We run a robotics teaching workshop and give flying demonstrations in a hall.
We need a small quadcopter drone with two robotic hands that flies to a light object on a hook or post, takes it and brings it back.

1. Twenty machines a year. Parts and materials should cost no more than €900 for each machine.
2. Each hand must look and move like a human one, with four fingers and a thumb. Every digit bends on its own, and the thumb also moves across the palm. A hand closes within half a second.
3. Each hand carries 50 g, both at the same time.
4. It hovers with both loads for 0.06 hours (3.6 minutes) on one charge.
5. It uses the packs we already own: 11.1 V, 1,500 mAh, 35 x 88 x 26 mm, 122 g. A pack is changed without tools, and pulling its plug must make the whole machine dead.
6. Aim for 950 g ready to fly, without a load.
7. Standing ready with its rotors turning, it stays within 500 x 500 mm and 220 mm of height, to suit our launch table and its cover.
8. It stands by itself and lands on a flat floor at up to 0.8 m/s. Landing must not load the moving parts of the hands.
9. The pilot gets a forward picture in 720p.
10. It flies in a dry, netted hall at 10 to 30 °C.
11. Students must be able to replace a broken finger or hand support with desktop machines and bench tools, without scrapping the sound parts around it.

---

## What the loads ask for

Two hands with ten digits and two thumb swings will outweigh their cargo several times over. My tally is 355 g for airframe, drives and boards, 122 g for the battery, 80 g for the cage, 2 x 46 g for the arms, 2 x 202 g for the hands, and 53 g for the hand board and wire. That makes 1,106 g, above the 950 g aim. The rotors must therefore lift 1,206 g, or 11.8 N, with both loads.

The other governing cases are a landing at 0.8 m/s (0.39 J) and 50 g held in the fingers.

## Where two hands fit under four rotors

A hand is about 207 mm from wrist to fingertip.

| Place | Result at the brief's limits |
|---|---|
| Hanging straight down from the belly | 207 mm below a body that reaches 40 mm below the tubes, with a cage 55 mm above: 302 mm, over the 220 allowed; with its hands closed it would land on their knuckles |
| Ahead of the nose | 166 + 207 = 373 mm forward and 225 mm aft: 598 mm, over the 500 allowed |
| Beside the body, palms rolled 46° inward | Fits, but the hands stand in the rotors' wash |

I take the third. I estimate that the hands cost the front rotors 12% of their lift and the rear ones 4%.

Each hand hangs on a lattice arm clamped to a front and a rear tube, 85 mm from the centre. A lattice cage ties the two arms together and carries the camera and the hand board in its nose. It is split so that its longer section, about 200 mm, lies on a desktop printer's bed.

## Lift from an 11.1 V pack

The rotors stand 252 mm apart and sweep 199 mm, so the plan is 451 mm square. With the loads, the front pair carries about 54% of the weight, so each front rotor must make 11.8 x 0.27 / 0.88 = 3.6 N. Its ideal power is 3.6^1.5 / √(2 x 1.2 x 0.0311) = 25 W. A 150 mm rotor would need 33 W, and the flight time has no room for that.

I estimate the real need at 0.059 N m and 7,300 rpm, which is 45 W at the rotor shaft. A direct motor would have to make all that torque itself, with more magnet and copper at the end of each tube. A 20 x 25 mm inner-rotor motor through 69:8 teeth needs only 0.059 / (8.625 x 0.9) = 7.6 mN m.

At 8.6 A the motor gives (8.6 − 0.5) x 1.19 x 8.625 x 0.9 = 75 mN m at the rotor, which I estimate as 4.6 N of lift. After the hands' share, four rotors leave 16.9 N, or 1.4 times the loaded weight. Multirotors usually have about twice, and the front pair has only 2 x 4.6 x 0.88 / 6.4 = 1.3 times its share. Recovery from a tilt and a fast descent must be tested with both loads and everyone outside the net; if it fails, the front motors must be stronger, with boards and fuses to match, and the packs must be able to give the extra current.

The rotor shaft runs in two bronze bushes, and a steel washer takes the lift. In flight, lift bends the carbon tube by at most 4.6 N x 140 mm at the hub's mouth. Over 12.5 mm³ that is 51 MPa, which is light duty for carbon fibre.

## One servo for two finger joints

| Drive | Why it wins or loses |
|---|---|
| A servo in every joint | 22 servos instead of 12: 90 g more, nearly the whole payload |
| Tendon with return spring | The servo fights the spring all the time, and the cord needs tensioning |
| Rigid rod and crossed link | Pushes and pulls; one servo bends both joints |

I take the third. A 13 mm horn drives an equal 13 mm crank, so the knuckle gets the servo's full 500°/s and 0.18 N m at stall, with 0.06 N m to hold.

The crossed link makes the tip turn 1.8 times as fast as the base link when the finger is straight. A 50 g load at the very tip therefore asks 0.49 N x (43 + 1.8 x 60) mm = 0.074 N m. One finger can lift that but should not hold it; two fingers share it at 0.037 N m each, before their own weight.

With its horn, a servo takes 31 mm across the hand, while the knuckles are 27 to 28 mm apart. The servos therefore lie in two rows, 34 and 70 mm behind the knuckles. The thumb has a second servo for its swing, with a pivot at the far end so that the servo's shaft is not its only bearing.

## Landing beside the fingers

With the hands open, a fixed skid under the outer edge of each palm carries the machine, so no finger or servo does. The loaded centre of gravity lies about 10 mm ahead of the tube cross. The skid's ribs meet the floor 21 mm ahead and 57 mm behind, so the front rib takes (57 + 10) / 78 = 86%. It is 10 mm thick, the rear one 4 mm.

## Materials and making at twenty a year

No mould pays at this number, and €900 rules out industrial finger drives. Hobby servos and printed parts follow.

| Pieces | Material | Process and what it asks |
|---|---|---|
| Cage, camera holder, arms, clamp caps, palms, covers, finger and thumb parts, servo guards | PETG | Filament printing; pin holes drilled and reamed afterwards |
| Hub, motor mounts, tray, belly cover | PA12 | Powder printing; tube sockets and bush seats reamed in jigs |
| Body and battery cushion | Foam | Milled from block; inner corners follow the cutter |
| Pad under the navigation board | Foam | Laser-cut from sheet |
| Main gear | Acetal | Turned, milled, hobbed on its bore |
| Pinion | Brass | Turned and hobbed |
| Rotor shaft, horn pin | Stainless steel 303 | Turned; the shaft is also ground |
| Four kinds of circuit board | FR4 | Etched and soldered |

The motor's can may reach about 80 °C at the end of a flight. That is too near PETG's softening point, so the collar round it is PA12.

Servos, motors, propellers, tubes, bushes, cameras, straight pins and screws are bought.

## Power and leads

The battery's plug is the only isolator. Each branch has its fuse on the main board: 10 A for each motor, 5 A for the hands and 1 A for the logic. Motor leads run inside the tubes. Six stalled servos draw 6 x 0.7 = 4.2 A, so each hand has its own 5 V, 5 A converter. The servo leads are tied along the arms and plugged in under the nose, in the open.

## Building and opening it

1. Bond the tubes into the hub and the motor mounts. A V notch at each tube end sets the rotor upright.
2. Screw on the main board and tray, and thread the battery strap.
3. Clamp the arms, then screw on the cage.
4. Fit the foam body and belly cover from below.
5. Screw on the finished hands and plug in their leads.
6. Fit shafts, gears and propellers, then slide the battery in from behind.

The fingers' straight pins are pressed only into the outer forks and can be driven out again.

## Check against the brief

| Need | Verdict |
|---|---|
| 1. Twenty a year, €900 | Not costed; printed parts, hobby servos and milled foam serve it, but the full parts list must be priced before release |
| 2. Human-like hands, half a second | Motions met; 97° / 500°/s = 0.2 s unloaded, loaded time to be tested |
| 3. 50 g in each hand | To be tested; needs at least two fingers on the load |
| 4. 3.6 minutes | To be tested, also with a pack at 10 °C, which gives less; 80% of 1.5 Ah at 19 A gives 3.8 minutes; if it falls short, weight must come off |
| 5. Own pack, no tools, plug cuts all | Met, if the packs can give 38 A and are fitted with the socket's plug; can you confirm both? |
| 6. 950 g | Missed: about 1,106 g; the hands alone take 404 g, so can you accept this weight? |
| 7. 500 x 500 x 220 mm | Met as drawn: 451 x 451 x 183 mm; height to be checked again with the deeper skids |
| 8. Landing at 0.8 m/s | Missed with a hand closed round a load, because thumb and outer fingers then reach below the skids, the little finger by about 26 mm; skids 34 mm deeper would clear it within the 220 − 183 = 37 mm of height left, but with the plug pulled it would then sag shut under its own weight, so a spring or clamp that holds it is to be worked out with them; a thumb stretched straight across the palm would still strike the floor, so the controls must keep it well bent for landing; to be tested with open hands |
| 9. Forward picture | The camera gives 720p; that the main board's radio carries it to the pilot is to be tested in the hall |
| 10. Hall, 10 to 30 °C | Open gears suit it; motor temperature to be tested |
| 11. Repair | Met for fingers and arms, which unscrew; not yet for the thumb's frame, whose swing pin has its servo 0.4 mm behind the lug and no room for a punch: it needs a longer pin that pliers can grip |

Trade-offs I accept, unless I name a change or an open point:

- A front motor hovers at an estimated 58 W of its rated 60 W. About 27 g more weight uses that up, and deeper skids add some, so the power must be measured with them and a stronger motor fitted if it goes over.
- The landing load passes mainly through two wrist struts, 5.4 and 5.6 mm thick. Their strength is still open: their bending at 0.8 m/s must be worked out with the deeper skids, and the struts thickened to suit.
- The loaded centre of gravity is only about 17 mm behind the front end of the skids' flat soles. A drifting landing could tip the machine onto its turning rotors, so the soles must reach farther forward, clear of the little finger; the length is to be worked out.
- Straight fingertips end about 30 mm behind the lens, so the pilot does not see the grip. If trials show that it can't be steered by eye through the net, a camera must be added that looks at the hands.
- The rotors reach about 90 mm farther forward than the fingertips. A post can stand below them, but a hook must reach in that far under the blades. Do yours? If not, the hooks must be changed.
- The little finger's knuckle stands only 41 mm above the floor. Little and ring finger can curl, and the thumb can swing across the palm, only in the air or on a stand, so as drawn a load is handed over before landing, beside turning rotors. Instead the machine must land with it on the deeper skids, and the load is taken out with the plug pulled. The model that follows has none of these changes yet; skids, wrist struts, the thumb's swing pin, the lift test and the pricing hold up its release.
- Motor mounts, tubes and hub are bonded together, so a broken mount can cost the whole cross.

design.py (build123d, millimetres) builds the pieces and their assembly, and ends with product, the parts list, where each made piece names the folder of its shop programs. Its other words: bodies: what moves as one, the first standing still; joins: how the copies of a body hold; joints: a tree, each at 0 in the pose drawn; flexible: thin and springy; loops: pins that close a linkage; couples: gears, screws, belts and cables; cables: drawn only; order: each copy with the way it comes from, and how far; show: about six seconds of the product at work; yearly: how many are made in a year; spec: the ratings, loads, sizes and flows of such a product; drives: what moves each axis; tools: tool points with their payload; balances: it walks, flies, swims or balances. Part 1 of 3:

FILE: design.py
"""Quadcopter with two printed hands: four geared rotors, a lattice cage, two lattice arms and twelve servos.

The airframe is drawn about the middle of its tube cross, nose toward -y. Its left side is +x. Hands and
digits are drawn for the left side: x across toward the thumb, y toward the fingertips, z out of the back of the hand.
"""

import math
from functools import cache

from build123d import *


# ---------------------------------------------------------------- airframe
CROSS_Z = 127.8  # the tubes' axes above the floor
ROTOR_PITCH = 252
ROTOR_REACH = ROTOR_PITCH / math.sqrt(2)
# Each corner: bearing of its tube, way of turning seen from above, bearing of the blades.
CORNERS = {"front left": (-45, -1, 53), "rear left": (45, 1, -40), "rear right": (135, -1, 44), "front right": (-135, 1, -49.5)}
TUBE_D, TUBE_BORE, TUBE_START, TUBE_LENGTH = 6, 4.8, 16, 120
SOCKET_D, SOCKET_BORE, SOCKET_RELIEF = 9.6, 6.1, 4.5  # reamed for the glued tube, and wider over this length at its floor
KEY_DEPTH, KEY_PLAY = 1.5, 0.3  # a V notch across each end of a tube seats on a wedge in the socket, and sets the rotor upright
POCKET_PLAY = 0.4  # across a printed pocket for a bought part
HUB_REACH, HUB_CORE_D, HUB_POST, HUB_POST_D = 38, 30, 21, 5.5

# Thread-forming screws: diameter, length, pilot hole, clearance hole.
SMALL, SMALL_LENGTH, SMALL_PILOT, SMALL_CLEAR = 2, 6, 1.6, 2.4
LARGE, LARGE_LENGTH, LARGE_PILOT, LARGE_CLEAR = 2.9, 9.5, 2.3, 3.3
EAR_SCREW_LENGTH = 8  # the small screw through a servo's ear
SMALL_SEAT, LARGE_SEAT = 4.8, 6.4  # counterbores for their heads
PIN_D, PIN_FIT, PIN_RUN = 2, 1.98, 2.2  # ISO 2338 pins: pressed into the reamed fork until the ram meets it, running in the eye
PUNCH_D = 3.2  # in a fingertip the punch goes down a recess, and stops on its cone
PIN_LONG, PIN_SHORT = 18, 10
LEAD_IN = 0.3

# ---------------------------------------------------------------- rotor drive (x from the rotor toward the hub)
MODULE, GEAR_TEETH, PINION_TEETH, SHIFT, BACKLASH = 0.5, 69, 8, 0.4, 0.06
MOTOR_X = MODULE * (GEAR_TEETH + PINION_TEETH) / 2
GEAR_Z, GEAR_FACE, GEAR_RIM_D, GEAR_HUB_D, GEAR_HUB_LOW = 9, 3, 30, 8, 1
GEAR_WINDOWS, GEAR_SPOKE, GEAR_CORNER = 6, 1.6, 1.1
DRIVE_R, DRIVE_LAG, DRIVE_HOLE, DRIVE_PEG, DRIVE_SPOKE = 11, 32, 2.5, 2.3, 5  # the propeller's two pegs in the gear
PINION_Z, PINION_FACE, PINION_BORE, PINION_LEAD_IN, KNURL_D = 7, 5.5, 2, 0.2, 2.04
PINION_D = 5.2  # the tips are shortened to a land of 0.2; the contact ratio is 1.3
SHAFT_D = 2.97  # runs in bushes of 3
FLAT_X, FLAT_LENGTH = 1.2, 5.5  # the flat that keys the shaft to the propeller
BUSH_BORE, BUSH_D, BUSH_LENGTH, BUSH_FLANGE_D, BUSH_FLANGE, BUSH_SEAT = 3, 6, 4, 9, 1.5, 5.93
BOSS_D, BOSS_LOW, BOSS_TOP, END_PLAY = 11, -2.5, 6.4, 0.3
SHIM_D, SHIM_T = 6, 0.5  # the thrust washer, DIN 988 3 x 6
PROP_R, PROP_TOP, PROP_HUB_D, PROP_PLATE, PROP_BORE = 99.5, 28.5, 10.4, 3, 3
BLADE_T, ROOT_T, TAPER_R, BLADE_EDGE = 0.8, 2.2, 80, 0.3  # a blade thins from its root out to this radius
# Blade stations: radius, leading edge across and high, trailing edge across and high, camber.
BLADE = [(8, 5.6, 27.6, -6, 15.6, 1.2), (16, 5.5, 27.6, -9, 14.6, 1.5), (28, 5.4, 27.6, -11.6, 15.2, 1.6), (43, 5.3, 27.5, -13, 17.6, 1.5),
         (58, 5.1, 27.3, -12.8, 20.2, 1.2), (73, 5, 27.1, -12, 22.3, 1), (87, 4.8, 26.9, -11, 23.6, 0.8), (PROP_R, 4.6, 26.7, -9.6, 24.4, 0.6)]
BLADE_ROOT = [(1.8, 4.4, 27.2, -4.2, 27, 0.1), (5.5, 5.4, 27.4, -5, 23.6, 0.8)]  # where the blade twists up into the hub
CLIP_GROOVE, CLIP_D, CLIP_T, GROOVE_W, SHAFT_END = 2.3, 6, 0.6, 0.65, 1.2  # DIN 6799, 2.3
MOTOR_D, MOTOR_LENGTH, MOTOR_Z, MOTOR_FLANGE, MOTOR_SCREW_R, MOTOR_SHAFT = 20, 25, 5, 1, 12.8, 2
MOTOR_AMPS = 8.6  # at full power
MOTOR_FLUTES, FLUTE_W, FLUTE_DEPTH = 16, 1.6, 1
PILOT_D, PILOT_LENGTH, PILOT_WALL = 20.03, 6, 1.6  # the collar that centres the motor, reamed in one jig with the bushes' seat
PILLAR_D, PILLAR_R, STIRRUP_Z, STIRRUP_T, POST_LOW = 2.6, 12.2, -22.4, 1.8, -27  # the foot hangs on four pillars, and the motor stands in the open air
FOOT_X, FOOT_Z, SOLE_T = 13, -42, 2.5
SOCKET_X = ROTOR_REACH - TUBE_START - TUBE_LENGTH
SOCKET_LENGTH = 14
BEAM_X, BEAM_END, BEAM_W, BEAM_TOP, RIB_T = 29.8, 52, 20, 7.4, 1.4
BOARD_T, BOARD_CORNER, BOARD_HOLE = 1.6, 2, 2.2
ESC_X, ESC_Z, ESC_SIZE, ESC_HOLES = 47, -12, (28, 24), [(-1, -9.2), (-1, 9.2)]

# ---------------------------------------------------------------- body
BODY_HALF, BODY_FRONT, BODY_REAR, BODY_WAIST, NOSE_R, TAIL_R = 54, -66, 105, -8, 45, 30  # its outline, which starts to narrow at the waist
BODY_LOW, BODY_TOP, BILGE_R, TAPER_Z, BODY_TAPER = -39, 11, 18, -18, 5
BODY_WALL, BODY_FLOOR, CUTTER_R = 8, 7, 3
NOTCH_W, NOSE_WAY, FOAM_HOLE = 8, (20, 25), 6  # for the tubes, for the cables to the nose, for posts and the down camera's cable
HUMP_W, HUMP_FRONT, HUMP_TOP, HUMP_R = 38, -56, 27, 7
TRAY_T = 1.6
TRAY_TOP = BODY_TOP + TRAY_T
TRAY_POSTS = [(20, -38), (-20, -38), (13, 53), (-13, 53)]  # the belly cover is screwed to them, and holds the foam against the tray
BATTERY, BATTERY_Y, BATTERY_VOLTS = (35, 88, 26), 16, 11.1
BATTERY_FRONT, CRADLE_T, TONGUE_W, TONGUE_TOP = BATTERY_Y - BATTERY[1] / 2, 1.3, 6, 33.5
BALANCE_PLUG, BALANCE_AT = (12.4, 7.6, 5.6), (3, -13)  # JST XH, four poles
STRAP_Y, STRAP_W, STRAP_T = 42, 16, 1
PLUG_AT, PLUG, PLUG_SOCKET_H, PLUG_H = (-1, 76), (13, 7), 17, 19
MAIN_Z, MAIN_SIZE, MAIN_Y = -17, (68, 76), 8
HATCH, HATCH_Y, BELLY_T = (50, 64), 2, 1.4
PAD_T, NAV_SIZE, NAV_Y, SONAR_D, SONAR_H, SONAR_X, SONAR_Y = 6, (42, 32), -11, 10, 7, 11, -7
DOWN_CAMERA, DOWN_CAMERA_Y, DOWN_CAMERA_SEAT = (8, 8, 4), 70, (12, 5.4)  # behind the thumbs

# ---------------------------------------------------------------- cage
WAIST_Y, SEAM_Y = 32, 36  # the cage is widest at its waist; the seam between its sections lies just behind
DECK = [(-166, -15), (-156, -1), (-131, 23), (-105, 39), (-75, 47), (-30, 52), (WAIST_Y, 55), (90, 55), (152, 53)]  # its top: y, z
DECK_T = 4.6
DECK_EDGE = [(22.8, -153), (22.2, -131), (22.4, -102), (21.9, -44), (22, WAIST_Y), (19.6, 150)]  # half width, y
DECK_NOTCH = [(0, -135), (16.5, -154)]
# Windows in the deck: the radius of all corners or of each, and the corners.
DECK_WINDOWS = [((1.2, 1.8, 6), [(-17.2, -108), (-15.8, -149), (-5.4, -131.8)]), ((1.2, 6, 1.8), [(17.2, -108), (5.4, -131.8), (15.8, -149)]),
                ((3.6, 40, 40, 3, 50), [(0, -130), (10.6, -108), (10.6, -87), (-16.4, 14), (-15.6, -99)]), (2, [(16.2, -86), (15.6, 82), (-12.6, 19)]),
                (2, [(-15.4, 36), (10, 88), (-14.8, 124)]), (1.5, [(-12, 140), (14.4, 100), (14, 142)])]
CAGE_NODES = {"lip": (25, -163.5, -18.5), "chin": (0, -163, -13.8), "brow": (19.8, -149, 3.5), "cheek": (28, -146, -9), "jaw": (27.4, -146, -18.5),
              "temple": (19.4, -131, 20), "ear": (28.2, -100, 6), "neck": (28, -73, -18.5), "crown": (19.6, -102, 37.5), "nape": (19.4, -66, 45.6),
              "web top": (31, -75, 41), "web mid": (32, -72, 32), "web low": (28, -87, 16),
              "shoulder": (54, -20, 40.5), "blade": (57.5, WAIST_Y, 33), "hip": (53, 62, 38.5), "ridge": (19.2, 12, 51.8), "saddle": (19, 44, 52.8),
              "front foot": (58.5, -22, 19.5), "rear foot": (58.5, 40, 19.5), "flank": (51, 54, 13.5), "rump": (17.4, 118, 51.8),
              "haunch": (20.5, 62, 43), "keel": (0, 112, 44), "tail": (0, 146.5, 50.4)}
CAGE_STRUTS = [("lip", "brow", 5.8), ("lip", "chin", 4.6), ("lip", "jaw", 4.4), ("jaw", "cheek", 4), ("cheek", "brow", 4.2), ("cheek", "ear", 4), ("jaw", "neck", 4.4),
               ("ear", "neck", 3.6), ("ear", "temple", 3.6), ("ear", "web low", 4.2), ("web top", "shoulder", 5.6), ("web mid", "front foot", 4.6),
               ("web low", "front foot", 5.2), ("shoulder", "front foot", 5), ("shoulder", "blade", 5.8), ("blade", "hip", 5.4), ("ridge", "blade", 5),
               ("saddle", "hip", 3.8), ("rump", "blade", 4.6), ("blade", "flank", 4.8), ("front foot", "rear foot", 4), ("rear foot", "flank", 4.2),
               ("flank", "haunch", 4.8), ("haunch", "keel", 4.8)]  # these two arch over the battery's way out
CAGE_GUSSETS = [("shoulder", "web top", "front foot"), ("shoulder", "blade", "front foot"), ("blade", "ridge", "shoulder"), ("blade", "flank", "shoulder"),
                ("front foot", "web mid", "web low"), ("front foot", "shoulder", "web mid"), ("hip", "saddle", "blade"), ("lip", "brow", "chin"),
                ("neck", "jaw", "ear"), ("ear", "cheek", "temple"), ("cheek", "brow", "ear"), ("lip", "brow", "jaw")]
CAGE_DOWELS = [(18.6, 52), (56.9, 33.8)]  # across the seam: x, z
FOOT_D, FOOT_HEIGHTS, CAGE_SEAT = 7, (8.4, 12), 16.5
CAMERA, CAMERA_Y, CAMERA_Z, LENS_D, LENS_LENGTH = (16, 10, 17), -150, -5, 12.5, 11
HOLDER_WALL, FLOOR_Z, FLOOR_T, FLOOR_BOSS = 1.6, -21.7, 4, 5
HOLDER_SCREW_X, HOLDER_SCREW_Y = 13, -150
HAND_BOARD_SIZE, HAND_BOARD_Y, HAND_BOARD_HOLES = (44, 78), -107, [(x, y) for x in (-19, 19) for y in (-35, 35)]

# Plugs on the boards, from each board's middle, and the motors' four from the hub's
ESC_PLUG, ESC_PHASES = (9, 0), [(-11.8, y) for y in (4.6, 0, -4.6)]
MOTOR_PLUG, INLET, HAND_FEED, CAMERA_PLUG, NAV_FEED, DOWN_CAMERA_PLUG = (29, 9.3), (25.5, 22), (9, -28), (-9, -34), (-30, -32), (30, -32)
NAV_PLUG, HAND_INLET = (-17, 9), (-12.5, 27.6)
SERVO_PLUG_X, SERVO_PLUG_Y, SERVO_PLUG_PITCH = 15, -5.6, 4.7

# ---------------------------------------------------------------- side arm
CLAMP_R, CLAMP_LENGTH, CLAMP_W, CLAMP_FLANGE, CLAMP_SLIT, CLAMP_SCREW, CLAMP_HUMP, CLAMP_SEAT = 85, 29, 23, 4, 1, 7.6, 8.6, 3.1
ARM_NODES = {"front": (69, -66, 7.4), "front in": (54, -51, 7), "rear": (67, 68.5, 7.4), "rear in": (54.5, 52, 7),
             "root 1": (56, -42, 11), "root 2": (60.5, 0, 13), "root 3": (62.5, 26, 13),
             "top 1": (88, -35, 6.6), "top 2": (103, -11, 4.2), "top 3": (123, 13, -0.6), "top 4": (146, 35, -8.4), "top 5": (160, 42, -16), "tip": (172, 49, -25.5),
             "under 1": (90, -38, -1.4), "under 2": (114, -5, -7), "under 3": (144, 26, -19.5),
             "back 1": (106, 73, 6), "back 2": (128, 57, -0.4), "back under": (104, 52, -7), "rib": (88, 44, 7)}
ARM_STRUTS = [("front in", "root 1", 4.8), ("root 1", "root 2", 5), ("root 2", "root 3", 5), ("root 3", "rear in", 4.6),
              ("front", "top 1", 4.4), ("top 1", "top 2", 4.4), ("top 2", "top 3", 4.2), ("top 3", "top 4", 4.2), ("top 4", "top 5", 4.4), ("top 5", "tip", 4.4),
              ("front", "under 1", 3.4), ("under 1", "under 2", 3.4), ("under 2", "under 3", 3.4),
              ("top 1", "under 1", 3), ("under 1", "top 2", 3), ("top 2", "under 2", 3), ("under 2", "top 3", 3), ("top 3", "under 3", 3), ("under 3", "top 4", 4.6),
              ("rear", "back 1", 4.6), ("back 1", "back 2", 4.8), ("back 2", "top 4", 4.8), ("back 1", "top 3", 5), ("rear", "back under", 4), ("back under", "under 3", 4),
              ("back under", "back 2", 3.4), ("back under", "under 2", 3.6), ("root 1", "front", 3.4), ("root 1", "top 1", 3.4), ("root 1", "under 1", 3.2), ("root 2", "top 2", 5.2),
              ("root 3", "top 3", 4.8), ("rear in", "rib", 4.2), ("rib", "top 3", 4.4), ("rib", "back 1", 3.6), ("back 2", "top 3", 3.6), ("top 4", "pad 2", 3.4)]
ARM_GUSSETS = [("top 2", "root 2", "top 3"), ("top 2", "root 2", "top 1"), ("top 3", "root 3", "top 2"), ("top 3", "back 1", "top 4"), ("top 1", "root 1", "top 2"), ("top 1", "root 1", "front"),
               ("root 2", "top 2", "root 1"), ("root 2", "top 2", "root 3"), ("root 1", "top 1", "root 2"), ("front", "root 1", "top 1"), ("back 1", "rear", "rib"),
               ("top 4", "top 3", "back 2"), ("top 4", "top 3", "under 3"), ("top 3", "under 2", "under 3"), ("top 2", "under 1", "under 2"), ("root 3", "top 3", "rear in"),
               ("under 2", "top 2", "top 3"), ("tip", "top 5", "under 3"), ("tip", "pad 1", "pad 2"), ("under 3", "top 4", "tip"),
               ("top 2", "top 1", "under 1"), ("front", "top 1", "under 1"), ("top 3", "top 2", "under 2"), ("rear", "back 1", "back under")]
TIED_CHORDS, BUNDLE_R, TIE_W, TIE_T = [("under 3", "under 2"), ("under 2", "under 1")], 3.7, 2.5, 1  # the servo leads are tied behind them
WRIST_PAD = {"pad 1": (-14, -85), "pad 3": (-9, -102), "pad 4": (15, -102), "pad 2": (18, -85)}  # its corners, on the back of the hand
WRIST_STRUTS = [("tip", "pad 1", 4.6), ("tip", "pad 2", 5.6), ("under 3", "pad 2", 5.4), ("under 3", "tip", 3.6), ("back 2", "pad 4", 3.6)]

# ---------------------------------------------------------------- hand
HAND_AT, HAND_TURN, HAND_DIP, HAND_ROLL = (158, -31, -56), 3.5, -4, 46  # the middle of the knuckles
# Servo of the 9 g class: case, ears, output.
SERVO_L, SERVO_W, SERVO_UP, SERVO_DOWN, SERVO_AXIS = 22.8, 12.2, 6.8, 15.9, 6.1
EAR_LENGTH, EAR_T, EAR_PITCH, COLLAR_D, COLLAR_H, SPLINE_D, SPLINE_H = 32.3, 2.5, 27.8, 11.6, 4, 4.8, 3
SERVO_MID = SERVO_L / 2 - SERVO_AXIS
EAR_HOLES = (SERVO_MID - EAR_PITCH / 2, SERVO_MID + EAR_PITCH / 2)
HORN_TOP, HORN_T, LEAD_Z, SERVO_SEAMS = 15, 1.5, 4 - SERVO_DOWN, (3.6, -10.2)
# A digit: base link, crank and horn
LINK_L, LINK_W, LINK_SLOT, CHEEK_IN, CHEEK_OUT, ROD_T = 43, 11, 3.8, 5.9, 9, 3.2
SHIELD_FROM, SHIELD_TO, SHIELD_H = 12, 30, 2.6  # the half-round shield on the back of a finger's link
CRANK_R, CRANK_REST = 13, -40  # with the finger straight
ANCHOR_R, TIE_ANCHOR, TIE_R, TIE_TIP = 6.6, 26, 7, -60
NEAR, FAR = 34, 70  # knuckle to servo, in the front and the rear row
SPINE_LOW, SPINE_TOP, THUMB_SPINE_TOP, SPINE_MID, POST_T = 6.6, 10.6, 11.6, -3, 6
ROD_DEPTH, LONG_ROD_T = 3.6, 6  # the long rod is thicker at its middle
SERVO_X = -CHEEK_OUT - EAR_T
TIP_DROOP = 19
# Sections of a fingertip and of a thumb tip: along, half width, underside, back.
FINGERTIP = [(-6, 9.4, -2, 7), (-3.5, 10.8, -6.5, 8.2), (2, 11.2, -8.8, 8.6), (8, 11.2, -8.8, 8.6), (18, 10.8, -4.6, 8.2), (32, 10.8, -2.4, 7.8), (46, 11, -2.6, 7.2),
             (54, 10.2, -2.8, 6.4), (59, 8.2, -2.6, 5), (62, 5.2, -1.8, 3.4), (63.3, 1.8, -0.4, 1.4)]
THUMB_TIP = [(-5.5, 9, -2, 7), (-3, 10, -6.5, 8), (2, 10.2, -8.8, 8.2), (8, 10.2, -8.8, 8), (16, 9.6, -5, 7), (26, 9.4, -3.4, 6.2), (32, 8.6, -3, 5.4), (36.5, 6.6, -2.4, 4.2),
             (38.8, 4, -1.4, 2.6), (39.7, 1.5, -0.3, 1.1)]
# Each finger: its knuckle across and along the palm, its spread, its servo's row, how far it is bent.
FINGERS = {"little": (-42, -4, 6, FAR, 12), "ring": (-14.5, 1, 2, NEAR, 13), "middle": (13.5, 0, -2, FAR, 13), "index": (40.5, 0, -5.5, NEAR, 11)}
THUMB_BEND, THUMB_BENT = (0, 70), 4
# Open and shut, at the knuckle; the outer joint follows, to about 90 degrees. Middle and index finger open to just under the motor mount.
FINGER_BEND = {"little": (0, 97), "ring": (0, 97), "middle": (7, 97), "index": (10, 100)}
THUMB_AT, THUMB_DOWN, THUMB_SWING = (23.5, -72, -41), 65, (-21, 69)  # on its swing axis, behind the closed fingers and clear of their rods; how far it points out of the palm's plane; its swing
GUARD_T = 1.4  # the sleeve over the thumb's servo
SWING_Y, SWING_SCREW = -32, 10  # the swing axis behind the thumb's knuckle
# The thumb swings in two bearings: its frame reaches round the servo as a yoke, to a pin that runs in a lug of the palm
YOKE_R, YOKE_T, YOKE_CHEEK, LUG_R, LUG_T, LUG_PLAY = 16, 5, 6, 4.5, 4, 0.4
LUG_Z = THUMB_SPINE_TOP + HORN_TOP + SERVO_DOWN + LUG_PLAY
YOKE_Z = LUG_Z + LUG_T + LUG_PLAY
# The aircraft stands and lands on a skid under the outer edge of each palm. Each rib: its place along the hand, its root, its depth at the knee, its thickness
SKID_RIBS, SKID_RIB_W, SKID_KNEE = [(-16, -47, 4, 10), (-94, -16, 10, 4)], 8, -60.5
SKID_X, SKID_D, SKID_FLAT, SKID_HEEL, SKID_TOE = -62, 5, 0.6, 4, 12
ARCH_Y, ARCH_T = -89, 5.5  # the wrist's arch
PALM_T, WRIST_Y, WRIST_SCREWS, PAD_TOP = 4, -100, [(-7, -92), (10, -92), (1.5, -98)], 17.6
PALM_TOP = SPINE_TOP + PALM_T
COVER_CROWN, COVER_R, COVER_T, COVER_SCREWS = 21, 300, 2, [(0, -7), (-12, -63), (21, -57), (-33, -35), (28, -9), (-28, -3)]


# ---------------------------------------------------------------- shapes that recur
def polar(radius, degrees):
    return Vector(radius * math.cos(math.radians(degrees)), radius * math.sin(math.radians(degrees)))


def band(*circles):
    """The outline that a band takes round circles (u, v, radius), listed anticlockwise."""
    pairs = list(zip(circles, circles[1:] + circles[:1]))
    normals = [math.degrees(math.atan2(b[1] - a[1], b[0] - a[0]) - math.acos((a[2] - b[2]) / math.dist(a[:2], b[:2]))) for a, b in pairs]
    with BuildSketch() as sketch:
        with BuildLine():
            for k, (a, b) in enumerate(pairs):
                CenterArc(a[:2], a[2], normals[k - 1], (normals[k] - normals[k - 1]) % 360)
                Line(Vector(a[:2]) + polar(a[2], normals[k]), Vector(b[:2]) + polar(b[2], normals[k]))
        make_face()
    return sketch.sketch


def rounded(corners, radius):
    """A polygon with round corners; one radius, or one for each."""
    radii = list(zip(corners, radius)) if isinstance(radius, tuple) else []
    corners = [Vector(c) for c in corners]
    if sum(a.cross(b).Z for a, b in zip(corners, corners[1:] + corners[:1])) < 0:
        corners.reverse()
    with BuildSketch() as sketch:
        Polygon(*corners, align=None)
        for corner, own in radii:
            fillet(sketch.vertices().sort_by_distance(corner)[0], own)
        if not radii:
            fillet(sketch.vertices(), radius)
    return sketch.sketch


def both_sides(half):
    """The corners of a symmetric outline from those of its +x half."""
    return [*half, *((-x, y) for x, y in reversed(half) if x)]


def both_ways(half):
    """The same, from those of its +y half."""
    return [*half, *((x, -y) for x, y in reversed(half) if y)]


def strut(a, b, d):
    """A round bar between two nodes; it ends inside their balls."""
    a, way = Vector(a), Vector(b) - Vector(a)
    return Solid.make_cylinder(d / 2, way.length - 1.4, Plane(a + way.normalized() * 0.7, z_dir=way))


def gusset(node, a, b, d):
    """The hollow blend between the two struts that leave a node toward a and b."""
    u, v = (a - node).normalized(), (b - node).normalized()
    half, inset = math.radians(u.get_angle(v)) / 2, 0.3 * d
    reach = min(0.42 * min((a - node).length, (b - node).length), (inset + 1.3 * d * math.sin(half) ** 0.5) / math.tan(half))
    radius, centre = reach * math.tan(half) - inset, reach / math.cos(half)
    plane = Plane(node, x_dir=u + v, z_dir=u.cross(v))
    along, out = reach * math.cos(half) + 0.2, reach * math.sin(half)
    with BuildPart() as blend:
        with BuildSketch(plane):
            Polygon((0.9, 0), (along, -out), (centre, 0), (along, out), align=None)
            with Locations((centre, 0)):
                Circle(radius, mode=Mode.SUBTRACT)
        extrude(amount=0.34 * d, both=True)
    return blend.part


def lattice(nodes, struts, gussets):
    """Struts, a ball at each node that they meet in, and the blends between them."""
    size = {}
    for a, b, d in struts:
        size[a, b] = size[b, a] = d
    balls = {name: max(d for (a, _), d in size.items() if a == name) / 2 + 0.25 for name, _ in size}
    return [*(strut(nodes[a], nodes[b], d) for a, b, d in struts),
            *(Solid.make_sphere(radius, Plane(nodes[name], z_dir=(1, 2, 3))) for name, radius in balls.items()),
            *(gusset(*(Vector(nodes[n]) for n in (at, a, b)), min(size[at, a], size[at, b])) for at, a, b in gussets)]


def oval(half, low, high, power, middle=None):
    """A closed curve in XY: half wide at y = middle, from low to high. power 2 is an ellipse, 4 nearly square; two values for the two ends."""
    middle, points = (low + high) / 2 if middle is None else middle, []
    for k in range(32):
        c, s = math.cos(k * math.pi / 16), math.sin(k * math.pi / 16)
        n = power[s > 0] if isinstance(power, tuple) else power
        r = (abs(c) ** n + abs(s) ** n) ** (-1 / n)
        points.append((half * r * c, middle + r * s * (high - middle if s > 0 else middle - low)))
    return Face(Wire([Edge.make_spline(points, periodic=True, parameters=list(range(33)))]))


def across(x=0):
    """The plane of a digit's side view at x: y along the digit, z toward its back."""
    return Plane.YZ.offset(x)


def bore(place, d, depth, lead_in=0):
    """A hole that goes down from a place's origin, with the lead-in at its mouth."""
    profile = [(0, 0), (d / 2 + lead_in, 0), (d / 2, -lead_in), (d / 2, -depth), (0, -depth)] if lead_in else [(0, 0), (d / 2, 0), (d / 2, -depth), (0, -depth)]
    return place * turned(profile)


def turned(profile):
    """A round solid about z from its (radius, z) corners."""
    with BuildPart() as solid:
        with BuildSketch(Plane.XZ):
            Polygon(*profile, align=None)
        revolve(axis=Axis.Z)
    return solid.part


def facing(at, way):
    """The place whose z points that way: the seat of a screw's head, or the end of a pin."""
    return Plane(at, z_dir=way).location


def mirrored(part):
    """The piece for the other side."""
    with BuildPart() as other:
        add(part)
        mirror(about=Plane.YZ, mode=Mode.REPLACE)
    return other.part


def on_side(side, place):
    """A place on the left side (1), or the same place on the right (-1)."""
    p = Plane(place)
    return place if side > 0 else Plane((-p.origin.X, p.origin.Y, p.origin.Z), (p.x_dir.X, -p.x_dir.Y, -p.x_dir.Z), (-p.z_dir.X, p.z_dir.Y, p.z_dir.Z)).location


UP, DOWN = Vector(0, 0, 1), Vector(0, 0, -1)
STANDING, HANGING = (Align.CENTER, Align.CENTER, Align.MIN), (Align.CENTER, Align.CENTER, Align.MAX)
HAND = Pos(HAND_AT) * Rot(0, 0, 180 - HAND_TURN) * Rot(-HAND_DIP, 0, 0) * Rot(0, -HAND_ROLL, 0)


# ---------------------------------------------------------------- cage
CAGE_FEET = [CAGE_NODES[name][:2] for name in ("front foot", "rear foot")]
HAND_BOARD_SCREWS = [(x, HAND_BOARD_Y + y) for x, y in HAND_BOARD_HOLES]


def deck():
    """The arched band along the top, with its windows."""
    with BuildPart() as arch:
        with BuildSketch(across()):
            with BuildLine():
                top = Spline(*DECK)
                marks = [top.edge().param_at_point(point) for point in DECK]
                under = Spline(*(top @ t + (top % t).rotate(Axis.Z, -90) * DECK_T for t in marks))
                Line(top @ 0, under @ 0)
                Line(top @ 1, under @ 1)
            make_face()
        extrude(amount=30, both=True)
        with BuildSketch(Plane.XY.offset(-30)):
            add(rounded(both_sides(DECK_NOTCH[:1] + [(DECK_NOTCH[1][0], DECK_EDGE[0][1])] + DECK_EDGE), 1.6))
            for radius, corners in DECK_WINDOWS:
                add(rounded(corners, radius), mode=Mode.SUBTRACT)
        extrude(amount=100, mode=Mode.INTERSECT)
        for skin, radius in ((-1, 1.1), (0, 0.6)):
            fillet(arch.faces().filter_by(GeomType.EXTRUSION).sort_by(Axis.Z)[skin].edges(), radius)
    return arch.part


def flank_web():
    """The broad blend from the deck's edge out to the shoulder struts."""
    crown, nape, top, mid, low = (Vector(CAGE_NODES[name]) for name in ("crown", "nape", "web top", "web mid", "web low"))
    plane = Plane(crown, x_dir=top - crown, z_dir=(top - crown).cross(low - crown))
    with BuildPart() as web:
        for plane, corners in ((plane, (crown, top, mid, low)), (Plane(crown, x_dir=top - crown, z_dir=(nape - crown).cross(top - crown)), (crown, nape, top))):
            flat = [plane.to_local_coords(c) for c in corners]
            circles = [(p.X, p.Y, 2.2) for p in flat]
            if (flat[1] - flat[0]).cross(flat[2] - flat[0]).Z < 0:
                circles.reverse()
            slab = extrude(plane * band(*circles), amount=1.9, both=True, mode=Mode.PRIVATE)
            add(slab.fillet(1.5, [edge for face in slab.faces().sort_by(Axis(plane.origin, plane.z_dir))[::len(slab.faces()) - 1] for edge in face.edges()]))
    return web.part


@cache
def cage():
    """Both sections in one."""
    with BuildPart() as flank:
        add(lattice(CAGE_NODES, CAGE_STRUTS, CAGE_GUSSETS))
        add(flank_web())
        for (x, y), height in zip(CAGE_FEET, FOOT_HEIGHTS):
            with Locations((x, y, CAGE_SEAT)):
                Cylinder(FOOT_D / 2, height, align=STANDING)
        with Locations(*[Location((x, SEAM_Y, z), (90, 0, 0)) for x, z in CAGE_DOWELS]):
            Cylinder(3.3, PIN_SHORT + 3)  # bosses for the dowels across the seam
        with Locations((0, 0, CAGE_SEAT)):
            with Locations(*CAGE_FEET):
                Cylinder(FOOT_D, 3, align=HANGING, mode=Mode.SUBTRACT)
        add([bore(facing((x, y, CAGE_SEAT), DOWN), LARGE_PILOT, 7) for x, y in CAGE_FEET], mode=Mode.SUBTRACT)
        split(bisect_by=Plane.YZ.offset(0))
    with BuildPart() as whole:
        add([flank.part, flank.part.mirror(Plane.YZ)])
        add(deck())
        add(strut(CAGE_NODES["keel"], CAGE_NODES["tail"], 3.6))
        with BuildSketch(Plane.XY.offset(FLOOR_Z)):  # the nose's floor: seats for camera and hand board
            with Locations((0, -146), (0, HAND_BOARD_SCREWS[1][1])):
                Rectangle(54, 5)
            with Locations(*HAND_BOARD_SCREWS, (-HOLDER_SCREW_X, HOLDER_SCREW_Y), (HOLDER_SCREW_X, HOLDER_SCREW_Y)):
                Circle(3.7)
        extrude(amount=FLOOR_T)
        with Locations(*[(x, y, FLOOR_Z) for x, y in HAND_BOARD_SCREWS]):
            Cylinder(2.6, FLOOR_BOSS, align=STANDING)
        add([bore(facing((x, y, FLOOR_Z), DOWN), SMALL_PILOT, FLOOR_BOSS) for x, y in HAND_BOARD_SCREWS], mode=Mode.SUBTRACT)
        add([bore(facing((x, HOLDER_SCREW_Y, FLOOR_Z), DOWN), SMALL_CLEAR, FLOOR_T) for x in (-HOLDER_SCREW_X, HOLDER_SCREW_X)], mode=Mode.SUBTRACT)
        add([bore(facing((x, HOLDER_SCREW_Y, FLOOR_Z), DOWN), SMALL_SEAT, FLOOR_T / 2) for x in (-HOLDER_SCREW_X, HOLDER_SCREW_X)], mode=Mode.SUBTRACT)
        add([bore(facing((side * x, SEAM_Y + PIN_SHORT / 2 + 0.3, z), (0, 1, 0)), PIN_RUN, PIN_SHORT + 0.6) for side in (1, -1) for x, z in CAGE_DOWELS], mode=Mode.SUBTRACT)
    return whole.part


def cage_section(keep):
    with BuildPart() as section:
        add(cage())
        split(bisect_by=Plane((0, SEAM_Y, 0), z_dir=(0, 1, 0)), keep=keep)
    return section.part


def make_cage_nose():
    return cage_section(Keep.BOTTOM)


def make_cage_tail():
    return cage_section(Keep.TOP)


def make_camera_holder():
    """A sleeve that the camera slides into from behind, on two feet."""
    width, depth, height = CAMERA
    seat = FLOOR_Z + FLOOR_T - CAMERA_Z
    with BuildPart() as holder:
        with BuildSketch(Plane.XZ.offset(-depth / 2 - 2)):
            with Locations((0, (seat + height / 2 + HOLDER_WALL) / 2)):
                RectangleRounded(width + 2 * HOLDER_WALL + POCKET_PLAY, height / 2 + HOLDER_WALL - seat, 1)
        extrude(amount=depth + 2 + HOLDER_WALL)
        with BuildSketch(Plane.XY.offset(seat)):
            SlotCenterToCenter(2 * HOLDER_SCREW_X, 5.6)
        extrude(amount=FLOOR_T)
        with Locations((0, -depth / 2 - HOLDER_WALL, height / 2 + HOLDER_WALL - 0.4)):  # the roof's lip, as far back as the deck lets it
            Box(width + 2 * HOLDER_WALL + 1.4, depth - 2, 1.2, align=(Align.CENTER, Align.MIN, Align.MAX))
        with Locations((0, 2, 0)):
            Box(width + POCKET_PLAY, depth + 4, height + POCKET_PLAY, mode=Mode.SUBTRACT)
        with Locations(Rot(90, 0, 0)):
            Cylinder(LENS_D / 2 + 0.3, 2 * depth, mode=Mode.SUBTRACT)
        with BuildSketch(Plane.XY.offset(height / 2)):  # lattice in the roof
            add([rounded(corners, 0.5) for corners in ([(-7.5, -2.5), (-1.6, 1), (-7.5, 4.5)], [(7.5, -2.5), (7.5, 4.5), (1.6, 1)], [(-6, -3.8), (6, -3.8), (0, -0.2)], [(-6, 5.6), (0, 2.2), (6, 5.6)])])
        extrude(amount=HOLDER_WALL, mode=Mode.SUBTRACT)
        add([bore(facing((x, 0, seat), DOWN), SMALL_PILOT, FLOOR_T) for x in (-HOLDER_SCREW_X, HOLDER_SCREW_X)], mode=Mode.SUBTRACT)
    return holder.part


# ---------------------------------------------------------------- side arm
CLAMPS = [Rot(0, 0, -45) * Pos(CLAMP_R, 0, 0), Rot(0, 0, 45) * Pos(CLAMP_R, 0, 0)]


def clamp_half(hump, top_screw):
    """One half of a tube clamp, above its slit. The screw on the top_screw side passes it, the other bites in it."""
    with BuildPart() as half:
        with BuildSketch(Plane.XY.offset(CLAMP_SLIT / 2)):
            Rectangle(CLAMP_LENGTH, CLAMP_W)
            chamfer(vertices(), 4.5)
        extrude(amount=CLAMP_FLANGE - CLAMP_SLIT / 2)
        with BuildSketch(across()):
            Polygon(*both_sides([(6.6, CLAMP_SLIT / 2), (6.6, CLAMP_FLANGE), (4.2, hump)]), align=None)
        extrude(amount=CLAMP_LENGTH / 2, both=True)
        with Locations((0, -top_screw * CLAMP_SCREW, CLAMP_SLIT / 2)):
            Cylinder(3.2, 7 - CLAMP_SLIT / 2, align=STANDING)
        with Locations(Rot(0, 90, 0)):
            Cylinder(TUBE_D / 2, CLAMP_LENGTH, mode=Mode.SUBTRACT)
        add(bore(Pos(0, top_screw * CLAMP_SCREW, CLAMP_FLANGE), LARGE_CLEAR, CLAMP_FLANGE), mode=Mode.SUBTRACT)
        add(bore(facing((0, top_screw * CLAMP_SCREW, CLAMP_SEAT), DOWN), LARGE_SEAT, hump), mode=Mode.SUBTRACT)
        add(bore(facing((0, -top_screw * CLAMP_SCREW, 0), DOWN), LARGE_PILOT, 7), mode=Mode.SUBTRACT)
    return half.part


def make_clamp_cap():
    return clamp_half(CLAMP_HUMP, 1)


@cache
def make_left_arm():
    nodes = {**ARM_NODES, **{name: tuple((HAND * Pos(x, y, PAD_TOP + 0.3)).position) for name, (x, y) in WRIST_PAD.items()}}
    with BuildPart() as arm:
        add(lattice(nodes, ARM_STRUTS + WRIST_STRUTS, ARM_GUSSETS))
        with Locations(*[(x, y, CAGE_SEAT) for x, y in CAGE_FEET]):
            Cylinder(FOOT_D / 2 + 0.7, 9, align=HANGING)  # seats for the cage
        with BuildSketch(Plane(HAND * Pos(0, 0, PALM_TOP))):  # the wrist's pad
            add(band(*((x, y, 3.2) for x, y in WRIST_PAD.values())))
        extrude(amount=PAD_TOP - PALM_TOP)
        add([place * clamp_half(CLAMP_HUMP, way) for place, way in zip(CLAMPS, (-1, 1))])
        add([bore(HAND * Pos(x, y, PAD_TOP), LARGE_CLEAR, 4) for x, y in WRIST_SCREWS], mode=Mode.SUBTRACT)
        add([bore(Pos(x, y, CAGE_SEAT + 1), LARGE_CLEAR, 10) for x, y in CAGE_FEET], mode=Mode.SUBTRACT)
        add([bore(Pos(x, y, CAGE_SEAT - 3), LARGE_SEAT, 8) for x, y in CAGE_FEET], mode=Mode.SUBTRACT)
        add([place * Rot(0, 90, 0) * Cylinder(TUBE_D / 2, CLAMP_LENGTH, mode=Mode.PRIVATE) for place in CLAMPS], mode=Mode.SUBTRACT)
    return arm.part


def make_right_arm():
    return mirrored(make_left_arm())


CHORD_R = next(d for a, b, d in ARM_STRUTS if (b, a) in TIED_CHORDS) / 2
BUNDLE_OFF = CHORD_R + BUNDLE_R + 0.6


def tie_place(a, b):
    """The middle of a chord: x along it, and -z toward the leads that are tied to it."""
    a, b = Vector(ARM_NODES[a]), Vector(ARM_NODES[b])
    along, away = (b - a).normalized(), Vector(0.64, -0.44, 0.64)
    return Plane((a + b) / 2, x_dir=along, z_dir=away - along * away.dot(along)).location


def make_cable_tie():
    with BuildPart() as tie:
        with BuildSketch(across()):
            add(band((0, 0, CHORD_R + TIE_T), (0, -BUNDLE_OFF, BUNDLE_R + TIE_T)))
            add(band((0, 0, CHORD_R - 0.04), (0, -BUNDLE_OFF, BUNDLE_R)), mode=Mode.SUBTRACT)  # drawn tight
        extrude(amount=TIE_W / 2, both=True)
        with Locations((0, 0, -BUNDLE_OFF - BUNDLE_R)):
            Box(TIE_W + 2, 4, 3.4, align=HANGING)
    return tie.part


# ---------------------------------------------------------------- hand
CRANK, ANCHOR, TIP_PIN = polar(CRANK_R, CRANK_REST), polar(ANCHOR_R, TIE_ANCHOR), polar(TIE_R, TIE_TIP)
TIE_L = (Vector(LINK_L, 0) + TIP_PIN - ANCHOR).length
KNUCKLES = {name: Pos(x, y, 0) * Rot(0, 0, spread) for name, (x, y, spread, _, _) in FINGERS.items()}
SWING = Pos(THUMB_AT) * Rot(0, THUMB_DOWN, 0) * Plane((0, 0, 0), x_dir=(0, 0, -1), z_dir=(0, -1, 0)).location
THUMB = SWING * Pos(SPINE_MID, -SWING_Y, 0)
SWING_SERVO = Pos(THUMB_AT) * Pos(0, -THUMB_SPINE_TOP - HORN_TOP, 0) * Plane((0, 0, 0), x_dir=(0, 0, -1), z_dir=(0, 1, 0)).location


def servo_seat(row):
    """Where a digit's servo lies in its frame: shaft along x, long end toward the knuckle."""
    return Pos(SERVO_X, -row, 0) * Rot(0, 90, 0)


def frame_screws(row):
    """The two screws that hold a finger's frame to the palm."""
    return [(SPINE_MID, -9), (SPINE_MID, -row - 6)]


def pin_holes(points, d, half):
    """Holes across a digit, with a lead-in on the side that the pins come from."""
    return [bore(facing((half, p.X, p.Y), (1, 0, 0)), d, 2 * half, LEAD_IN) for p in points]


def servo_posts(low):
    """The two posts that a servo's ears are screwed to, drawn on the ears' top; they join a rail at x = low."""
    way = math.copysign(1, low)
    with BuildPart() as posts:
        with BuildSketch(Plane.XY.offset(EAR_T)):
            for hole, out in zip(EAR_HOLES, (-1, 1)):
                edge = SERVO_MID + out * (SERVO_L / 2 + 0.2)
                add(rounded([(low, edge), (-3.4 * way, edge), (-3.4 * way, hole + out * 2.7), (low, hole + out * 2.7)], 0.8))
                with Locations((0, hole)):
                    Circle(SMALL_PILOT / 2, mode=Mode.SUBTRACT)
        extrude(amount=POST_T)
    return posts.part


def thumb_yoke():
    """About the swing axis: a web that passes the swing servo, and the cheek that holds the far pivot's pin."""
    half, top = CHEEK_OUT + SPINE_MID, YOKE_Z + YOKE_CHEEK
    with BuildPart() as yoke:
        with BuildSketch(across()):
            Polygon((YOKE_R, SPINE_LOW), (YOKE_R + YOKE_T + 3, SPINE_LOW), (YOKE_R + YOKE_T + 3, THUMB_SPINE_TOP), (YOKE_R + YOKE_T, THUMB_SPINE_TOP + 8), (YOKE_R + YOKE_T, top),
                    (-LUG_R, top), (-LUG_R, YOKE_Z), (YOKE_R, YOKE_Z), align=None)
            fillet(vertices().filter_by_position(Axis.Y, top - 1, top + 1).sort_by(Axis.X)[-1], YOKE_T)
        extrude(amount=half, both=True)
        with BuildSketch():
            add(band((0, 0, LUG_R - 0.5), (0, YOKE_R, half)))
            with Locations((0, YOKE_R)):
                Rectangle(2 * half, 2 * YOKE_T, align=(Align.CENTER, Align.MIN))
        extrude(amount=top, mode=Mode.INTERSECT)
        add([bore(Pos(0, 0, top), PIN_FIT, YOKE_CHEEK, LEAD_IN), bore(Pos(0, SWING_SCREW, top), SMALL_SEAT, YOKE_CHEEK)], mode=Mode.SUBTRACT)  # and a way for the driver
    return yoke.part


def digit_frame(row, thumb=False):
    """A spine with the knuckle's fork at its front and the servo's posts under it."""
    rear = SWING_Y - SWING_SCREW - 3 if thumb else EAR_HOLES[0] - row - 3
    edge, top = 2 * SPINE_MID + CHEEK_OUT, THUMB_SPINE_TOP if thumb else SPINE_TOP
    with BuildPart() as frame:
        with BuildSketch(Plane.XY.offset(SPINE_LOW)):
            Polygon((-CHEEK_OUT, rear), (edge, rear), (edge, -20), (CHEEK_OUT, -13), (CHEEK_OUT, -1), (-CHEEK_OUT, -1), align=None)
        extrude(amount=top - SPINE_LOW)
        with BuildSketch(across(-CHEEK_OUT), across(CHEEK_IN)):
            add(band((0, 0, 4.2), (ANCHOR.X, ANCHOR.Y, 3.1), (-0.5, top - 2.6, 2.6), (-10, top - 2.6, 2.6)))
        extrude(amount=CHEEK_OUT - CHEEK_IN)
        add(servo_seat(row) * servo_posts(-SPINE_LOW - 1.5))
        add(pin_holes([ANCHOR], PIN_FIT, CHEEK_OUT) + pin_holes([Vector()], SMALL_PILOT if thumb else PIN_FIT, CHEEK_OUT), mode=Mode.SUBTRACT)
        screws = [(SPINE_MID, SWING_Y + way * SWING_SCREW) for way in (-1, 1)] if thumb else frame_screws(row)
        add([bore(Pos(x, y, top), SMALL_PILOT, top - SPINE_LOW + 0.8) for x, y in screws], mode=Mode.SUBTRACT)
        if thumb:
            add(bore(Pos(SPINE_MID, SWING_Y, top), 4.2, 1.4, LEAD_IN), mode=Mode.SUBTRACT)  # centres on the horn's screw
            add(Pos(SPINE_MID, SWING_Y) * thumb_yoke())
    return frame.part


def make_left_short_frame():
    return digit_frame(NEAR)


def make_left_long_frame():
    return digit_frame(FAR)


def make_right_thumb_frame():
    return digit_frame(NEAR, thumb=True)


def make_right_short_frame():
    return mirrored(make_left_short_frame())


def make_right_long_frame():
    return mirrored(make_left_long_frame())


def make_left_thumb_frame():
    return mirrored(make_right_thumb_frame())


def sweep_room(centre, radius, start, end):
    """The room that a pin of the crossed link sweeps as its joint bends."""
    with BuildSketch() as room:
        SlotArc(Edge.make_three_point_arc(*(centre + polar(radius, a) for a in (start, (start + end) / 2, end))), PIN_D + 1)
    return room.sketch


def base_link(thumb=False):
    """A channel, open toward the palm, with a crank under its knuckle; rod and crossed link lie in its slot."""
    back, nose, tip = (11, 8), 4.8, Vector(LINK_L, 0)
    with BuildPart() as link:
        with BuildSketch(across()):
            add(band((0, 0, 4), (CRANK.X, CRANK.Y, 3), (19, -1, 3.8)))
            add(band((back[0], 0, nose), (LINK_L, 0, nose)))
            Polygon((back[0], 0), (LINK_L, 0), (LINK_L, nose + 1), (back[0], back[1] + 1), align=None)
        extrude(amount=LINK_W / 2, both=True)
        slope = Vector(0, LINK_L - back[0], nose - back[1]).normalized()
        with BuildSketch(Plane(Vector(0, *back) - slope * 25, x_dir=(1, 0, 0), z_dir=-slope)):  # rounds the back
            with Locations((0, -15)):
                RectangleRounded(LINK_W + 0.2, 30, 2 if thumb else 4.6)
        extrude(amount=-70, mode=Mode.INTERSECT)
        if not thumb:
            with BuildSketch(Plane(Vector(0, *back) + slope * (SHIELD_FROM - back[0]), x_dir=(1, 0, 0), z_dir=-slope)):
                with Locations((0, SHIELD_H - LINK_W / 2)):
                    Circle(LINK_W / 2 - 0.1)
                    Rectangle(LINK_W, LINK_W, align=(Align.CENTER, Align.MAX), mode=Mode.SUBTRACT)
            extrude(amount=SHIELD_FROM - SHIELD_TO)
        else:
            with BuildSketch(across()):  # the thumb is broader between its joints
                Polygon((12, -4.6), (LINK_L - 11.5, -4.6), (LINK_L - 8, 4.4), (12, 7), align=None)
            flanks = extrude(amount=CHEEK_OUT, both=True, mode=Mode.PRIVATE)
            add(flanks.chamfer(1.4, None, flanks.edges().group_by(Axis.X)[0] + flanks.edges().group_by(Axis.X)[-1]))
        with BuildSketch(across()):
            Polygon((-6, -14), (LINK_L + 6, -14), (LINK_L + 6, 2.6), (LINK_L, 2.9), (back[0], 6.2), (-6, 6.2), align=None)
        extrude(amount=LINK_SLOT / 2, both=True, mode=Mode.SUBTRACT)
        extrude(across() * sweep_room(Vector(), ANCHOR_R, TIE_ANCHOR - 3, TIE_ANCHOR + 104), amount=LINK_W, both=True, mode=Mode.SUBTRACT)
        extrude(across() * sweep_room(tip, TIE_R, TIE_TIP + 16, TIE_TIP - 99), amount=LINK_W / 2, both=True, mode=Mode.SUBTRACT)
        add(pin_holes([Vector(), tip], PIN_RUN, LINK_W / 2) + pin_holes([CRANK], PIN_FIT, LINK_W / 2), mode=Mode.SUBTRACT)
    return link.part


def make_finger_link():
    return base_link()


def make_thumb_link():
    return base_link(thumb=True)


def paddle(rows):
    """The outer link of a digit: a smooth paddle that forks over the base link."""
    droop = Rot(-TIP_DROOP, 0, 0)
    with BuildPart() as tip:
        loft([droop * (Plane.XZ.offset(-y) * oval(half, low, high, (4, 3.8))) for y, half, low, high in rows])
        with BuildSketch(across()):
            add(band((-12, 0.9, 5.3), (-12, -14, 5.3), (3.4, -14, 5.3), (0.3, 0, 5.4)))
        extrude(amount=CHEEK_IN, both=True, mode=Mode.SUBTRACT)
        cone = (PUNCH_D - PIN_FIT) / 2
        half = [(PIN_FIT / 2, CHEEK_OUT - cone), (PUNCH_D / 2, CHEEK_OUT), (PUNCH_D / 2, CHEEK_OUT + 3), (0, CHEEK_OUT + 3)]
        add([facing((0, p.X, p.Y), (1, 0, 0)) * turned(both_ways(half)) for p in (Vector(), TIP_PIN)], mode=Mode.SUBTRACT)
    return tip.part


def make_fingertip():
    return paddle(FINGERTIP)


def make_thumb_tip():
    return paddle(THUMB_TIP)


def flat_link(length, holes):
    with BuildPart() as link:
        with BuildSketch(across()):
            with Locations((0, 0), (length, 0)):
                Circle(2.6)
            Rectangle(length, ROD_DEPTH, align=(Align.MIN, Align.CENTER))
        extrude(amount=ROD_T / 2, both=True)
        for y, d in zip((0, length), holes):
            add(pin_holes([Vector(y, 0)], d, ROD_T / 2), mode=Mode.SUBTRACT)
    return link.part


def make_short_rod():
    return flat_link(NEAR, (PIN_FIT, PIN_RUN))


def make_long_rod():
    """Thickened on the side away from the horn."""
    back = ROD_T / 2 - LONG_ROD_T
    with BuildPart() as rod:
        add(flat_link(FAR, (PIN_FIT, PIN_RUN)))
        with BuildSketch():
            Polygon((-ROD_T / 2, 4), (-ROD_T / 2, FAR - 12), (back, FAR - 28), (back, 26), align=None)
        extrude(amount=ROD_DEPTH / 2, both=True)
    return rod.part


def make_crossed_link():
    return flat_link(TIE_L, (PIN_RUN, PIN_RUN))


HORN_PIN_X = SERVO_X + HORN_TOP + 0.2
HORN_PIN_L, HORN_PIN_HEAD_D, HORN_PIN_HEAD = HORN_PIN_X + ROD_T / 2, 3.5, 0.8


def make_horn_pin():
    """Pressed into the rod until its point is flush; the horn turns on it under its head."""
    with BuildPart() as pin:
        with BuildSketch(Plane.XZ):
            Polygon((0, -HORN_PIN_L), (PIN_D / 2 - 0.2, -HORN_PIN_L), (PIN_D / 2, 0.3 - HORN_PIN_L), (PIN_D / 2, 0), (HORN_PIN_HEAD_D / 2, 0), (HORN_PIN_HEAD_D / 2, HORN_PIN_HEAD), (0, HORN_PIN_HEAD), align=None)
        revolve(axis=Axis.Z)
    return pin.part


PALM_SCREWS = [(KNUCKLES[name] * Pos(x, y)).position for name, row in FINGERS.items() for x, y in frame_screws(row[3])]
SHELF_LOW, SHELF_T = THUMB_AT[2] + SERVO_W / 2 + 0.3, 3.6


def skid():
    """A runner with a flat sole and a turned-up toe, on two ribs that stand before and behind the little finger's servo."""
    floor = Plane(HAND.inverse() * Pos(0, 0, -CROSS_Z))
    over = floor.offset(SKID_D / 2 - SKID_FLAT)
    feet = [over.intersect(Axis((SKID_X, y, 0), UP)) for y, *_ in SKID_RIBS]
    along = (feet[0] - feet[1]).normalized()
    nodes = {"heel": feet[1] - along * SKID_HEEL, "ball": feet[0] + along * SKID_TOE / 2, "toe": feet[0] + along * SKID_TOE + floor.z_dir * 3}
    with BuildPart() as runner:
        add(lattice(nodes, [("heel", "ball", SKID_D), ("ball", "toe", SKID_D - 0.4)], []))
        for foot, (y, root, depth, thickness) in zip(feet, SKID_RIBS):
            with BuildSketch(Plane.XZ.offset(-y)):
                add(rounded([(root, PALM_TOP), (SKID_KNEE, PALM_TOP), (foot.X - 2, foot.Z - 1), (foot.X + 2, foot.Z - 1), (SKID_KNEE + SKID_RIB_W, PALM_TOP - depth), (root, SPINE_TOP)], (0.5, 9, 1, 1, 1.5, 0.5)))
            extrude(amount=thickness / 2, both=True)
        split(bisect_by=floor)
    return runner.part

@cache
def make_left_palm():
    """The plate that carries the four finger frames, the skid, the wrist's arch, and the shelf for the thumb's swing servo and far pivot."""
    swing_front = THUMB_AT[1] - THUMB_SPINE_TOP - HORN_TOP + EAR_T + POST_T
    shelf_in, shelf_out = THUMB_AT[0] - EAR_HOLES[0] + 3, THUMB_AT[0] - EAR_HOLES[1] - 3
    lug_y, shelf_front, shelf_back = THUMB_AT[1] - LUG_Z, ARCH_Y - 0.5, swing_front - POST_T - 1
    with BuildPart() as palm:
        with BuildSketch(Plane.XY.offset(SPINE_TOP)):
            add(rounded([(-47, -5), (-55, -16), (-46, -32), (-41, -95), (-12, WRIST_Y - 4), (17, WRIST_Y - 4), (23, -76), (38.5, -44), (42, -3), (-16, -2), (-28, 1.5)], 5))
            for corners in ([(-38, -17), (-36, -29), (-23, -29), (-23, -16)], [(-34, -42), (-30, -68), (-19, -55), (-21, -42)], [(-10, -14), (-9, -55), (3, -62), (5, -14)],
                            [(18, -15), (15, -50), (26, -48), (31, -15)], [(-29, -73), (-27, -85), (1, -82), (1, -69)]):
                add(rounded(corners, 2.4), mode=Mode.SUBTRACT)
        extrude(amount=PALM_T)
        add(skid())
        with BuildSketch(Plane.XZ.offset(-ARCH_Y)):  # the wrist's arch
            add(rounded([(-14, SPINE_TOP + 1), (18, SPINE_TOP + 1), (18, 0), (25, SHELF_LOW), (-5, SHELF_LOW), (-14, 0)], 1))
            add(rounded([(-8, 4), (13, 4), (18, SHELF_LOW + SHELF_T + 1), (-1, SHELF_LOW + SHELF_T + 1)], 5), mode=Mode.SUBTRACT)
        extrude(amount=ARCH_T)
        with Locations(*[(x, y, SPINE_TOP) for x, y in WRIST_SCREWS]):
            Cylinder(2.9, 4, align=HANGING)
        with BuildSketch(Plane.XY.offset(SHELF_LOW)):
            add(rounded([(shelf_out, shelf_back), (THUMB_AT[0] - LUG_R - 0.5, lug_y - LUG_T), (THUMB_AT[0] + LUG_R + 0.5, lug_y - LUG_T), (shelf_in, shelf_back),
                         (shelf_in, shelf_front), (shelf_out, shelf_front)], 0.4))
        extrude(amount=SHELF_T)
        with BuildSketch(Plane.XZ.offset(-lug_y)):
            with Locations((THUMB_AT[0], THUMB_AT[2])):
                Circle(LUG_R)
                Rectangle(2 * LUG_R, SHELF_LOW - THUMB_AT[2] + 1, align=(Align.CENTER, Align.MIN))
        extrude(amount=LUG_T)
        add(SWING_SERVO * servo_posts(-SERVO_W / 2 - 2))
        add(bore(SWING * Pos(0, 0, LUG_Z + LUG_T), PIN_RUN, LUG_T, LEAD_IN), mode=Mode.SUBTRACT)
        add([bore(Pos(p.X, p.Y, PALM_TOP), SMALL_CLEAR, PALM_T) for p in PALM_SCREWS], mode=Mode.SUBTRACT)
        add([bore(Pos(p.X, p.Y, PALM_TOP), SMALL_SEAT, PALM_T / 2) for p in PALM_SCREWS], mode=Mode.SUBTRACT)
        add([bore(Pos(x, y, PALM_TOP), SMALL_PILOT, PALM_T) for x, y in COVER_SCREWS], mode=Mode.SUBTRACT)
        add([bore(Pos(x, y, PALM_TOP), LARGE_PILOT, PALM_T + 4) for x, y in WRIST_SCREWS], mode=Mode.SUBTRACT)
    return palm.part


def make_right_palm():
    return mirrored(make_left_palm())


@cache
def make_left_cover():
    """The arched shield on the back of the hand."""
    with BuildPart() as cover:
        with BuildSketch(Plane.XZ.offset(-20)):
            with Locations((0, COVER_CROWN - COVER_R)):
                Circle(COVER_R)
                Circle(COVER_R - COVER_T, mode=Mode.SUBTRACT)
        extrude(amount=110)
        with BuildSketch():
            add(rounded([(-42, 13), (-47, -34), (-42, -77), (8, -77), (29, -58), (39, -6), (8, -1), (-24, -2)], 4))
            for corners in ([(-38, -2), (-41, -31), (-21, -10)], [(-41, -41), (-34, -72), (-15, -47)], [(-16, -12), (-27, -29), (-6, -42), (-2, -16)], [(6, -12), (3, -50), (24, -46), (30, -16)]):
                add(rounded(corners, 2), mode=Mode.SUBTRACT)
        extrude(amount=COVER_CROWN + 1, mode=Mode.INTERSECT)
        for x, y in COVER_SCREWS:
            with Locations((x, y, PALM_TOP)):
                Cylinder(3.6, COVER_CROWN - PALM_TOP - x * x / COVER_R / 2 - COVER_T / 2, align=STANDING)
        add([bore(Pos(x, y, COVER_CROWN), SMALL_CLEAR, COVER_CROWN) for x, y in COVER_SCREWS], mode=Mode.SUBTRACT)
        add([bore(Pos(x, y, COVER_CROWN), SMALL_SEAT, COVER_CROWN - PALM_TOP - 2) for x, y in COVER_SCREWS], mode=Mode.SUBTRACT)
    return cover.part


def make_right_cover():
    return mirrored(make_left_cover())


def make_servo_guard():
    """Drawn on the thumb's servo and held by its ear screws: it keeps what the hand grips off the case, which backs it against a knock."""
    room = (SERVO_W + POCKET_PLAY, SERVO_L + POCKET_PLAY, SERVO_DOWN + 0.3)
    with BuildPart() as guard:
        with BuildSketch():
            with Locations((0, SERVO_MID)):
                RectangleRounded(room[0] + 2 * GUARD_T, EAR_LENGTH + 1, 2)
            with Locations(*[(0, y) for y in EAR_HOLES]):
                Circle(SMALL_CLEAR / 2, mode=Mode.SUBTRACT)
        extrude(amount=-GUARD_T)
        with Locations((0, SERVO_MID, 0)):
            Box(room[0] + 2 * GUARD_T, room[1], room[2] + GUARD_T, align=HANGING)
            chamfer(guard.edges().group_by(Axis.Z)[0].filter_by(Axis.Y), 0.6)
            Box(*room, align=HANGING, mode=Mode.SUBTRACT)
    return guard.part


def make_servo():
    """The case: the ears' underside on z = 0, the output on the z axis, the long end toward +y."""
    with BuildPart() as case:
        with Locations((0, SERVO_MID, -SERVO_DOWN)):
            Box(SERVO_W, SERVO_L, SERVO_UP + SERVO_DOWN, align=STANDING)
        fillet(case.edges().filter_by(Axis.Z), 0.6)
        with BuildSketch(*[Plane.XY.offset(z) for z in SERVO_SEAMS]):
            with Locations((0, SERVO_MID)):
                Rectangle(SERVO_W + 1, SERVO_L + 1)
                RectangleRounded(SERVO_W - 0.5, SERVO_L - 0.5, 0.4, mode=Mode.SUBTRACT)
        extrude(amount=0.25, mode=Mode.SUBTRACT)
        with BuildSketch():
            with Locations((0, SERVO_MID)):
                RectangleRounded(SERVO_W, EAR_LENGTH, 1)
            with Locations(*[(0, y) for y in EAR_HOLES]):
                Circle(SMALL / 2 + 0.1, mode=Mode.SUBTRACT)
        extrude(amount=EAR_T)
        with BuildSketch(Plane.XY.offset(SERVO_UP)):
            Circle(COLLAR_D / 2)
            with Locations((0, 6.6)):
                Circle(2.8)
        extrude(amount=COLLAR_H)
        with Locations((0, 0, SERVO_UP + COLLAR_H)):
            Hole(SPLINE_D / 2 + 0.05, 2)
    return case.part
